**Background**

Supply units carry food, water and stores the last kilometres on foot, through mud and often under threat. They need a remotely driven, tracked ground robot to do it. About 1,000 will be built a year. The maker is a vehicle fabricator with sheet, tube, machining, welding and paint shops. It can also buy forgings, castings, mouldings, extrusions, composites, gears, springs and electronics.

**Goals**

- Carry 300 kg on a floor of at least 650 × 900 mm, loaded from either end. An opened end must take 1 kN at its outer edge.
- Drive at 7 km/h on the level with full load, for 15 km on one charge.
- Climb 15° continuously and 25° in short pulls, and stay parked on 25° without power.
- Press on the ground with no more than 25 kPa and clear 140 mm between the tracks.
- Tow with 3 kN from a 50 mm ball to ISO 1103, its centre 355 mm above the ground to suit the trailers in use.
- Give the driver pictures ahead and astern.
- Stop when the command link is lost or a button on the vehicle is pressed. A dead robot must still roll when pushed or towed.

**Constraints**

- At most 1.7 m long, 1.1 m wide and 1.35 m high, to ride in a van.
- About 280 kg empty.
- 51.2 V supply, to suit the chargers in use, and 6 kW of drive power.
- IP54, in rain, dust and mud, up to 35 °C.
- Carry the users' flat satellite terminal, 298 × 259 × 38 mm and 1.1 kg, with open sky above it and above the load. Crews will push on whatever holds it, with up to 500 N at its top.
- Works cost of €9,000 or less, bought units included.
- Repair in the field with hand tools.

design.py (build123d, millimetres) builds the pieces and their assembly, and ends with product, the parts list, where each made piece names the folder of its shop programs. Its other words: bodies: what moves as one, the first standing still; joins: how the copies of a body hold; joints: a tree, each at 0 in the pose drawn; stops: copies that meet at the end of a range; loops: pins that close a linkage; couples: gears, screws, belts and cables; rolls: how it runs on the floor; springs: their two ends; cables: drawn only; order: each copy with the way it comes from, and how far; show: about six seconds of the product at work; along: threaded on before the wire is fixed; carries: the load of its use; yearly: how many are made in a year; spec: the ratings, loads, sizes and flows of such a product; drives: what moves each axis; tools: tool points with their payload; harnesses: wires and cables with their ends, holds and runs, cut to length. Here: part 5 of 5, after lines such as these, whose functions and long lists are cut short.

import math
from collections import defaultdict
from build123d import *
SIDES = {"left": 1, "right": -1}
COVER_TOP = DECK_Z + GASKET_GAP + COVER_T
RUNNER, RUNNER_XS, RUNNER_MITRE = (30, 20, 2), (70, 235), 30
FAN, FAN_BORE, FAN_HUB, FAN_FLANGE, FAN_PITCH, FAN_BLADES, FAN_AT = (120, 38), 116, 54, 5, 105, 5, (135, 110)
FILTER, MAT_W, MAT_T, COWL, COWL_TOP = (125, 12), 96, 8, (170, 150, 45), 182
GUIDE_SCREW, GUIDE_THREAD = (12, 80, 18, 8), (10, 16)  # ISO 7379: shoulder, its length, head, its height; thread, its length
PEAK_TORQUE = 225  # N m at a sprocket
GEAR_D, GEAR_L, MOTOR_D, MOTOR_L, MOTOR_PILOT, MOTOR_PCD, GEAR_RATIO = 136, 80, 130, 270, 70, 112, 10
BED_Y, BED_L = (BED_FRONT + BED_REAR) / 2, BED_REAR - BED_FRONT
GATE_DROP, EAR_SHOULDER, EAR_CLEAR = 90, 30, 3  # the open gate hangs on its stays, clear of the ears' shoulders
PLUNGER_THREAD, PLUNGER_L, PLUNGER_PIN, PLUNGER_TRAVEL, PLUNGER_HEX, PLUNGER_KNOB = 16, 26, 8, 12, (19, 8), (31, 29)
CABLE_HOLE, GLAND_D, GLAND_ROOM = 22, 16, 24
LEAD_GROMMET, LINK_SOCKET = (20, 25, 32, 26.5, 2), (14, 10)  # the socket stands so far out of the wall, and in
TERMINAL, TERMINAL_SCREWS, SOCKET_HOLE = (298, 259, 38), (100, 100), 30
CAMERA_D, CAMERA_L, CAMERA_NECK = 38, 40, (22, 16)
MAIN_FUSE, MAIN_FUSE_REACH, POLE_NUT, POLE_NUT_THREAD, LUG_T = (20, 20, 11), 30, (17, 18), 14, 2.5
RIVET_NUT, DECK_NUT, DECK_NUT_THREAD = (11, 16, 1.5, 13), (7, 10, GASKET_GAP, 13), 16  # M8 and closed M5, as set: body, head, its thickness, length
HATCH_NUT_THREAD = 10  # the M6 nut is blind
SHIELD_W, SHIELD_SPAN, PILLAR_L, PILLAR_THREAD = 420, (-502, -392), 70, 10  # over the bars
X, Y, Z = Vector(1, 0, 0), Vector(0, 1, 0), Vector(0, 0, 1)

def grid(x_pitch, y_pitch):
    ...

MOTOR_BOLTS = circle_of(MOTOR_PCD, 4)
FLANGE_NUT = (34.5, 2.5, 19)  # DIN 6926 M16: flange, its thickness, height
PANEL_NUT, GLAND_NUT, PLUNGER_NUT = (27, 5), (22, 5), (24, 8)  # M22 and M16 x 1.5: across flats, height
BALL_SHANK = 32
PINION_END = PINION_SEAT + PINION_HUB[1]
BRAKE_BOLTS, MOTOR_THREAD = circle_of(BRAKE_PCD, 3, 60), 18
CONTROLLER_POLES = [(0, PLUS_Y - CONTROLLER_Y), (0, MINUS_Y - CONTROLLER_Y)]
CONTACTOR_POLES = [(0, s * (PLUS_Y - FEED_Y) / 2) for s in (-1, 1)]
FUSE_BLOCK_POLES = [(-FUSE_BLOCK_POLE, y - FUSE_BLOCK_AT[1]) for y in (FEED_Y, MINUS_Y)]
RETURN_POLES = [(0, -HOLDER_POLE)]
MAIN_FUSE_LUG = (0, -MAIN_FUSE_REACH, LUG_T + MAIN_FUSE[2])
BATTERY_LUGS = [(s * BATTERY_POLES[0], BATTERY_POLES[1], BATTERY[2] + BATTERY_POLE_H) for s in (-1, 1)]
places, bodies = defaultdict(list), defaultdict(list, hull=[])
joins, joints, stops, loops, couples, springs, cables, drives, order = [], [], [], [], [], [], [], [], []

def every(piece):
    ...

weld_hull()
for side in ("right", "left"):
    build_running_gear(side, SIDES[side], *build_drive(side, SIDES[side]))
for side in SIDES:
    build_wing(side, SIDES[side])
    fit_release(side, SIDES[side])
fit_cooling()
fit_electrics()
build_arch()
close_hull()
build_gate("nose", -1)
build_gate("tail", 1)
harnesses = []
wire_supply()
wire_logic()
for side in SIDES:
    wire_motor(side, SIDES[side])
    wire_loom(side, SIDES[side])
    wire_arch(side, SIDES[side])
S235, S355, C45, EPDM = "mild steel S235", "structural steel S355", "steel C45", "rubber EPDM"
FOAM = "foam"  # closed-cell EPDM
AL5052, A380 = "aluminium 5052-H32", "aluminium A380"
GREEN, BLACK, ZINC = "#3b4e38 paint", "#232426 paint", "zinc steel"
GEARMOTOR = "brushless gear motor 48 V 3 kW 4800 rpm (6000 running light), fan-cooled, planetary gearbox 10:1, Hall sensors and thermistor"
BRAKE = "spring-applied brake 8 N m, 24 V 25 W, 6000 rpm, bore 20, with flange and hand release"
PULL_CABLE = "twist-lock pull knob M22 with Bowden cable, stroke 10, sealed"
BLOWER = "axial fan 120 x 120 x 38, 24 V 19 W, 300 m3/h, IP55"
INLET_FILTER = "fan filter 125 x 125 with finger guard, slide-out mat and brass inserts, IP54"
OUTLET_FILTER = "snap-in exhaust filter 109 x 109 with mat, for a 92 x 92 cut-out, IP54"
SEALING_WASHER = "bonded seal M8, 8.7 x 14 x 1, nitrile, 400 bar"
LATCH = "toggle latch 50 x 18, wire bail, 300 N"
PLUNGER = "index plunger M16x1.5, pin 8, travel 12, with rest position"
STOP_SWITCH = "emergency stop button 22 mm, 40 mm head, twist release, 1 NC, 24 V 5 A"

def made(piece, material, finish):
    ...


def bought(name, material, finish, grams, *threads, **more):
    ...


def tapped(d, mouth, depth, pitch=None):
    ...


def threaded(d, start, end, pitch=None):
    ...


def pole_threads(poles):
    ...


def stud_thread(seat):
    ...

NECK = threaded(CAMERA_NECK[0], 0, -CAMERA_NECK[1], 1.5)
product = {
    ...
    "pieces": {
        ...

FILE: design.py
        **made("Deck beam", S235, GREEN),
        **made("Outrigger", S355, GREEN),
        **made("Outrigger flange", S355, GREEN),
        **made("Bulkhead", S235, GREEN),
        **made("Switch panel", S235, GREEN),
        **made("Chain guard", S235, GREEN),
        **made("Tray ledge", S235, GREEN),
        **made("Tie tab", S355, GREEN),
        **made("Housing ring", S235, GREEN),
        **made("Motor post", S355, GREEN),
        **made("Battery tray", S235, GREEN),
        **made("Battery pad", FOAM, "black foam"),
        **made("Battery strap", S355, ZINC),
        **made("Tow eye", S355, GREEN),
        **made("Hatch hood", S235, GREEN),
        **made("Hatch tab", S235, GREEN),
        **made("Nose hatch", S235, GREEN),
        **made("Hitch doubler", S355, GREEN),
        **made("Hitch plate", S355, GREEN),
        **made("Hitch channel", S355, GREEN),
        **made("Drive cover", S355, GREEN),
        **made("Battery cover", S355, GREEN),
        **made("Drive runner", S355, GREEN),
        **made("Battery runner", S355, GREEN),
        **made("Cover rib", S355, GREEN),
        **made("Drive gasket", FOAM, "black foam"),
        **made("Battery gasket", FOAM, "black foam"),
        **made("Carrier cheek", S355, GREEN),
        **made("Carrier rib", S355, GREEN),
        **made("Carrier cap", S355, GREEN),
        **made("Carrier sleeve", S235, GREEN),
        **made("Abutment", S355, GREEN),
        **made("Hub tube", S355, GREEN),
        **made("Axle", C45, ZINC),
        **made("Seal sleeve", "stainless steel 304", "stainless steel"),
        **made("Road wheel", A380, BLACK),
        **made("Road tyre", "rubber NR", "black rubber"),
        **made("Return wheel", A380, BLACK),
        **made("Return tyre", "rubber NR", "black rubber"),
        **made("Bogie beam", S355, GREEN),
        **made("Bogie boss", S355, GREEN),
        **made("Bogie pin", C45, ZINC),
        **made("Bogie spring", "spring steel", BLACK),
        **made("Spring seat", S355, GREEN),
        **made("Spring perch", S355, GREEN),
        **made("Spring spigot", S235, GREEN),
        **made("Fork plate", S355, GREEN),
        **made("Fork block", S355, GREEN),
        **made("Recoil washer", S355, ZINC),
        **made("Recoil tube", S355, ZINC),
        **made("Bearing housing", "ductile iron", GREEN),
        **made("Output shaft", "alloy steel 42CrMo4", ZINC),
        **made("Sprocket hub", S355, BLACK),
        **made("Sprocket web", S355, BLACK),
        **made("Guide disc", S355, BLACK),
        **made("Sprocket half", "HDPE", "black plastic"),
        **made("Motor plate", S355, ZINC),
        **made("End washer", S355, ZINC),
        **made("Power tray", AL5052, "aluminium"),
        **made("Logic tray", AL5052, "aluminium"),
        **made("Feed bar", "copper", "tin"),
        **made("Plus bar", "copper", "tin"),
        **made("Minus bar", "copper", "tin"),
        **made("Bar shield", "PC", "clear"),
        **made("Control board", "FR4", "green"),
        **made("Wing bar", S355, GREEN),
        **made("Wing rail", S355, GREEN),
        **made("Wing end", S355, GREEN),
        **made("Wing rung", S355, GREEN),
        **made("Rail sleeve", S355, GREEN),
        **made("Floor sleeve", S235, GREEN),
        **made("Wing floor", AL5052, GREEN),
        **made("Left fender", AL5052, GREEN),
        **made("Right fender", AL5052, GREEN),
        **made("Side sheet", S235, GREEN),
        **made("Gate sheet", S235, GREEN),
        **made("Side rail", S355, GREEN),
        **made("Gate rail", S355, GREEN),
        **made("Board stile", S355, GREEN),
        **made("Board foot", S355, GREEN),
        **made("Strike pad", S355, GREEN),
        **made("Plunger pad", S355, GREEN),
        **made("Gate tongue", S355, GREEN),
        **made("Gate stay", S355, GREEN),
        **made("Stay pivot", S355, GREEN),
        **made("Stay sleeve", S235, ZINC),
        **made("Hinge knuckle", S355, GREEN),
        **made("Arch leg", S355, GREEN),
        **made("Arch rafter", S355, GREEN),
        **made("Arch stub", S355, GREEN),
        **made("Arch foot", S355, GREEN),
        **made("Arch flange", S355, GREEN),
        **made("Link box", AL5052, GREEN),
        **made("Window hood", AL5052, GREEN),
        **made("Window pane", "PC", "clear"),
        **made("Box lid", "ASA", "#3b4e38 plastic"),
        **made("Lid seal", FOAM, "black foam"),
        **made("Latch packer", AL5052, GREEN),
        **made("Radio bridge", AL5052, BLACK),
        "Cap screw M3x8": {"bought": "ISO4762 M3x8"},
        "Cap screw M4x50": {"bought": "ISO4762 M4x50"},
        "Cap screw M5x10": {"bought": "ISO4762 M5x10"},
        "Cap screw M5x60": {"bought": "ISO4762 M5x60"},
        "Cap screw M8x20": {"bought": "ISO4762 M8x20"},
        "Cap screw M8x55": {"bought": "ISO4762 M8x55"},
        "Cap screw M10x25": {"bought": "ISO4762 M10x25"},
        "Cap screw M10x110": {"bought": "ISO4762 M10x110", "finish": "black zinc steel"},
        "Cap screw M12x90": {"bought": "ISO4762 M12x90", "finish": "black zinc steel"},
        "Button screw M5x10": {"bought": "ISO7380 M5x10"},
        "Button screw M5x16": {"bought": "ISO7380 M5x16"},
        "Button screw M6x16": {"bought": "ISO7380 M6x16"},
        "Button screw M6x55": {"bought": "ISO7380 M6x55"},
        "Bolt M8x16": {"bought": "ISO4017 M8x16"},
        "Bolt M8x20": {"bought": "ISO4017 M8x20"},
        "Bolt M10x25": {"bought": "ISO4017 M10x25"},
        "Bolt M12x25": {"bought": "ISO4017 M12x25"},
        "Bolt M20x200": {"bought": "ISO4017 M20x200"},
        "Guide screw": bought("shoulder screw 12 x 80, M10, ISO 7379", "steel", ZINC, 95, threaded(GUIDE_THREAD[0], -GUIDE_SCREW[1], -GUIDE_SCREW[1] - GUIDE_THREAD[1])),
        "Recoil spring": bought("die spring 50 x 25, free length 102, 245 N/mm, sizes to ISO 10243", "spring steel", BLACK, 560),
        "Lock nut M6": {"bought": "ISO7040 M6"},
        "Lock nut M8": {"bought": "ISO7040 M8"},
        "Lock nut M10": {"bought": "ISO7040 M10"},
        "Thin nut M20": {"bought": "ISO4035 M20"},
        "Flange nut": bought("flange lock nut M16, DIN 6926", "steel", ZINC, 48, tapped(16, (0, 0, 0), FLANGE_NUT[2])),
        "Panel nut": bought("panel nut M22 x 1.5", "brass", "nickel", 10, tapped(22, (0, 0, 0), PANEL_NUT[1], 1.5)),
        "Clinch nut": {"bought": "CLINCH M5"},
        "Hatch nut": bought("self-clinching blind nut M6, closed end", "steel", ZINC, 7.5, tapped(6, (0, 0, -0.9), HATCH_NUT_THREAD)),
        "Standoff": {"bought": "STANDOFF M3x12"},
        "Rivet nut": bought("rivet nut M8, flat head, grip 0.5 to 3", "steel", ZINC, 7, tapped(8, (0, 0, RIVET_NUT[2]), -RIVET_NUT[2] - RIVET_NUT[3])),
        "Latch rivet": {"bought": "RIVET 3x10"},
        "Catch rivet": {"bought": "RIVET 3x3.1"},
        "Wheel bearing inner ring": bought("ball bearing 6204-2RS, 20 x 47 x 14", "bearing steel 100Cr6", "steel", 32),
        "Wheel bearing outer ring": bought("ball bearing 6204-2RS, 20 x 47 x 14", "bearing steel 100Cr6", "steel", 74),
        "Shaft bearing inner ring": bought("ball bearing 6207-2RS, 35 x 72 x 17", "bearing steel 100Cr6", "steel", 90),
        "Shaft bearing outer ring": bought("ball bearing 6207-2RS, 35 x 72 x 17", "bearing steel 100Cr6", "steel", 200),
        "Wheel circlip": bought("internal circlip 47 x 1.75, DIN 472", "spring steel", "blackened steel", 6, flexible=True),
        "Shaft circlip": bought("internal circlip 72 x 2.5, DIN 472", "spring steel", "blackened steel", 18, flexible=True),
        "Bogie bush": bought("flanged composite bush 20 x 23 x 21.5, PTFE lined", "bronze", "bronze", 19),
        "Shaft seal": bought("shaft seal 45 x 62 x 8, double lip, NBR", "rubber NBR", "black rubber", 22),
        "Wheel seal": bought("shaft seal 28 x 47 x 7, double lip, NBR", "rubber NBR", "black rubber", 15),
        "Housing O-ring": {"bought": "ORING 85x3"},
        "Sprocket key": bought("parallel key A 10 x 8 x 50, DIN 6885", C45, "steel", 30),
        "Chain wheel key": bought("parallel key A 8 x 7 x 50, DIN 6885", C45, "steel", 21),
        "Motor key": bought("parallel key A 6 x 6 x 20, DIN 6885", C45, "steel", 5),
        "Wing screw": bought("wing screw M6 x 12, DIN 316", "steel", ZINC, 13.5, threaded(6, 0, -12)),
        "Plunger body": bought(PLUNGER, "steel", ZINC, 40, threaded(PLUNGER_THREAD, 0, -PLUNGER_L, 1.5)),
        "Plunger pin": bought(PLUNGER, "steel pin with a PA6 knob", "black", 37),
        "Gland": bought("nylon gland M16 x 1.5 with sealing ring, for 6 mm cable, IP68", "PA6", "black plastic", 7, threaded(GLAND_D, 0, -8, 1.5)),
        "Grommet": bought("grommet, bore 12, for a 16 mm hole in an 8 mm wall", EPDM, "black rubber", 2),
        "Tow ball": bought("tow ball 50 mm, ISO 1103, M16 shank", "forged steel", "chrome", 750, threaded(16, 0, -BALL_SHANK)),
        "Latch base": bought(LATCH, "steel", ZINC, 3.6),
        "Latch lever": bought(LATCH, "steel", ZINC, 6.7),
        "Latch catch": bought("catch plate for toggle latch 50", "steel", ZINC, 2),
        "Track": bought("rubber track belt 200 x 60 x 48, aramid cords, moulded drive lugs", "rubber", "#2b2b2e rubber", 15500, flexible=True),
        "Chain wheel": bought("sprocket 08B-1, 35 teeth, long hub, bore 30, two keyways 8", C45, "steel", 1440),
        "Chain pinion": bought("sprocket 08B-1, 14 teeth, hardened, spline 6 x 21 x 25 to ISO 14", C45, "steel", 245),
        "Left chain": bought("roller chain 08B-1, simplex, self-lubricating, 52 pitches", "steel", "grey steel", 460),
        "Right chain": bought("roller chain 08B-1, simplex, self-lubricating, 76 pitches", "steel", "grey steel", 675),
        "Gearmotor case": bought(GEARMOTOR, "aluminium", "aluminium", 6200, *[tapped(8, (x, y, 0), -MOTOR_THREAD) for x, y in MOTOR_BOLTS],
                                 *[tapped(5, (x, y, -MOTOR_L), MOTOR_THREAD) for x, y in BRAKE_BOLTS]),
        "Gearmotor rotor": bought(GEARMOTOR, "steel", "steel", 2100),
        "Gearmotor output": bought(GEARMOTOR, "steel", "steel", 1200, threaded(16, PINION_END - 1, PINION_END + 22)),
        "Brake body": bought(BRAKE, "steel", ZINC, 1850),
        "Brake disc": bought(BRAKE, "steel", "black", 145),
        "Brake lever": bought(BRAKE, "steel", ZINC, 33),
        "Release bush": bought(PULL_CABLE, "zinc", "nickel", 60, NECK),
        "Release knob": bought(PULL_CABLE, "steel rod with a PA6 knob", "black plastic", 22),
        "Fan frame": bought(BLOWER, "PBT-GF30", "black plastic", 190),
        "Fan rotor": bought(BLOWER, "PBT-GF30", "dark grey plastic", 130),
        "Air filter": bought(INLET_FILTER, "ABS", "black plastic", 85,
                             *[tapped(4, (x, y, 0), FILTER[1]) for x, y in grid(FAN_PITCH, FAN_PITCH)]),
        "Air outlet": bought(OUTLET_FILTER, "ABS", "black plastic", 45),
        "Inlet mat": bought(INLET_FILTER, "polyester felt", "dark grey felt", 3),
        "Outlet mat": bought(OUTLET_FILTER, "polyester felt", "dark grey felt", 2),
        "Motor controller": bought("brushless motor controller 48 V, 80 A, 150 A peak, CAN, Hall inputs, quick-stop ramp", "aluminium", "black anodised", 1200, *pole_threads(CONTROLLER_POLES)),
        "Contactor": bought("DC contactor 300 A with precharge resistor, coil 24 V 0.3 A", "PBT-GF30", "black plastic", 450, *pole_threads(CONTACTOR_POLES)),
        "Fuse block": bought("fused distribution block 58 V, fuses 20 A and 7.5 A", "PBT-GF30", "dark grey plastic", 300, *pole_threads(FUSE_BLOCK_POLES)),
        "Main fuse": bought("battery terminal fuse block with fuse 200 A 58 V, M8", "tinned copper in PA6", "red plastic", 60, stud_thread(MAIN_FUSE_LUG)),
        "Pole nut": bought("insulating cap nut M8 for battery terminals", "steel in a PA6 cap", "black plastic", 12, tapped(8, (0, 0, 0), POLE_NUT_THREAD)),
        "Pillar": bought("insulating hexagon standoff M5 x 70, male and female", "PA6-GF30", "black plastic", 5.5, threaded(5, 0, 2 - PILLAR_THREAD), tapped(5, (0, 0, PILLAR_L), -PILLAR_THREAD)),
        "Return post": bought("junction block 300 A on an insulating base, M8 stud", "PBT-GF30", "black plastic", 200, *pole_threads(RETURN_POLES)),
        "Computer": bought("sealed computer 24 V 15 W with CAN, inertial sensor and three PoE ports", "aluminium", "dark grey anodised", 800),
        "Converter": bought("DC-DC converter 48 V to 24 V 10 A, potted", "aluminium", "aluminium", 300),
        "Battery": bought("LiFePO4 battery 51.2 V 100 Ah with two handles, BMS protection and thermistors, 200 A, 400 A for 30 s, CAN", "ABS", "#1f3550 plastic", 42000,
                          *map(stud_thread, BATTERY_LUGS)),
        "Camera": bought("wide-angle low-light network camera, PoE 48 V 3 W, IP67", "aluminium", "black anodised", 110, NECK),
        "Vent": bought("breather drain M22 x 1.5, IP66", "PA6", "black plastic", 12, NECK),
        "Charge socket": bought("panel charging socket, 2 poles, 60 V 25 A, with cap, IP67", "PA6", "black plastic", 40, NECK),
        "Stop button": bought(STOP_SWITCH, "PA6", "black plastic", 14, NECK),
        "Stop button head": bought(STOP_SWITCH, "PA6", "red plastic", 14),
        "Isolator": bought("battery isolator switch 60 V 300 A with key", "PA6-GF30", "red plastic", 260, threaded(CAMERA_NECK[0], 0, CAMERA_NECK[1], 1.5)),
        "Terminal": bought("flat satellite terminal with position receiver, PoE 48 V 40 W", "PC", "white plastic", 1100, *[tapped(5, (x, y, 0), 12) for x, y in grid(*TERMINAL_SCREWS)]),
        "Stop button contacts": bought(STOP_SWITCH, "PA6", "grey plastic", 17),
        "Washer M10": {"bought": "ISO7089 M10"},
        "Washer M12": {"bought": "ISO7089 M12"},
        "Spring washer M6": bought("spring lock washer M6, DIN 127 B, 6.1 x 11.8 x 1.6", "spring steel", ZINC, 0.9),
        "Spring washer M8": bought("spring lock washer M8, DIN 127 B, 8.1 x 14.8 x 2", "spring steel", ZINC, 1.8),
        "Flange bolt": bought("hex flange bolt M8 x 16, class 8.8, zinc plated, DIN 6921", "steel", ZINC, 16, threaded(8, -2.5, -16)),
        "Flange bolt M8x35": bought("hex flange bolt M8 x 35, class 8.8, zinc plated, DIN 6921", "steel", ZINC, 22, threaded(8, -13, -35)),
        "Bonded seal ring": bought(SEALING_WASHER, "steel", ZINC, 0.5),
        "Bonded seal lip": bought(SEALING_WASHER, "rubber NBR", "black rubber", 0.04),
        "Deck nut": bought("sealed rivet nut M5, spacer head 5.5 high, closed end, grip 0.5 to 3", "steel", ZINC, 5, tapped(5, (0, 0, DECK_NUT[2]), -DECK_NUT_THREAD)),
        "Gland nut": bought("gland lock nut M16 x 1.5", "PA6", "black plastic", 1.3, tapped(GLAND_D, (0, 0, 0), GLAND_NUT[1], 1.5)),
        "Plunger nut": {"bought": "ISO4035 M16x1.5"},
        "Rail grommet": bought("grommet, bore 16, for a 22 mm hole in a 1.5 mm wall", EPDM, "black rubber", 2),
        "Lead grommet": bought("grommet, bore 20, for a 25 mm hole in a 2 mm wall", EPDM, "black rubber", 2.5),
        "Hand hole plug": bought("blind grommet for an 80 mm hole in a 2 mm wall", EPDM, "black rubber", 17),
        "Link socket": bought("panel socket M12, X-coded, 8 poles, 60 V, with 2 m of Cat6 lead, thread M16 x 1.5, IP67", "brass", "nickel", 25, threaded(GLAND_D, 0, -LINK_SOCKET[1], 1.5)),
    },
    "bodies": bodies,
    "joins": joins,
    "joints": joints,
    "stops": stops,
    "loops": loops,
    "couples": couples,
    "springs": springs,
    "cables": cables,
    "drives": drives,
    "harnesses": harnesses,
    "order": order,
    "tools": [{"on": "Battery runner-1", "at": [0, BED_Y, COVER_TOP + RUNNER[0]], "payload_kg": 300}],
    "carries": [{"on": every("Drive runner") + every("Battery runner") + every("Wing floor"), "newtons": 2950}],
    "rolls": {"along": -Y, "wheels": [["right wheel 1", "Road tyre-2"]], "driven_by": "right wheel 1"},
    "show": [{"move": {"left track": 360, "right track": 360}, "seconds": 2},
             {"move": {f"{gate} {side} pin": PLUNGER_TRAVEL for gate in ("nose", "tail") for side in SIDES}, "seconds": 0.4},
             {"move": {"nose gate": GATE_DROP, "tail gate": GATE_DROP}, "seconds": 1},
             {"move": {"nose gate": 0, "tail gate": 0}, "seconds": 1},
             {"move": {f"{gate} {side} pin": 0 for gate in ("nose", "tail") for side in SIDES}, "seconds": 0.3},
             {"move": {"left track": 0, "right track": 0}, "seconds": 2}],
    "spec": {"grams": 280000,
             "size": [None, 1000, 1200], "volts": 51.2, "watts": 6000,
             "ip": 54,  # about 130 m3/h pass the filters: the 500 W lost on the level warm them by 12 K, the 1.7 kW at rated load by 40 K, behind the battery
             "loads": [{"on": "Tow ball-1", "newtons": 3000, "way": -Y}, {"joint": "left track", "newton_metres": PEAK_TORQUE}]},
}
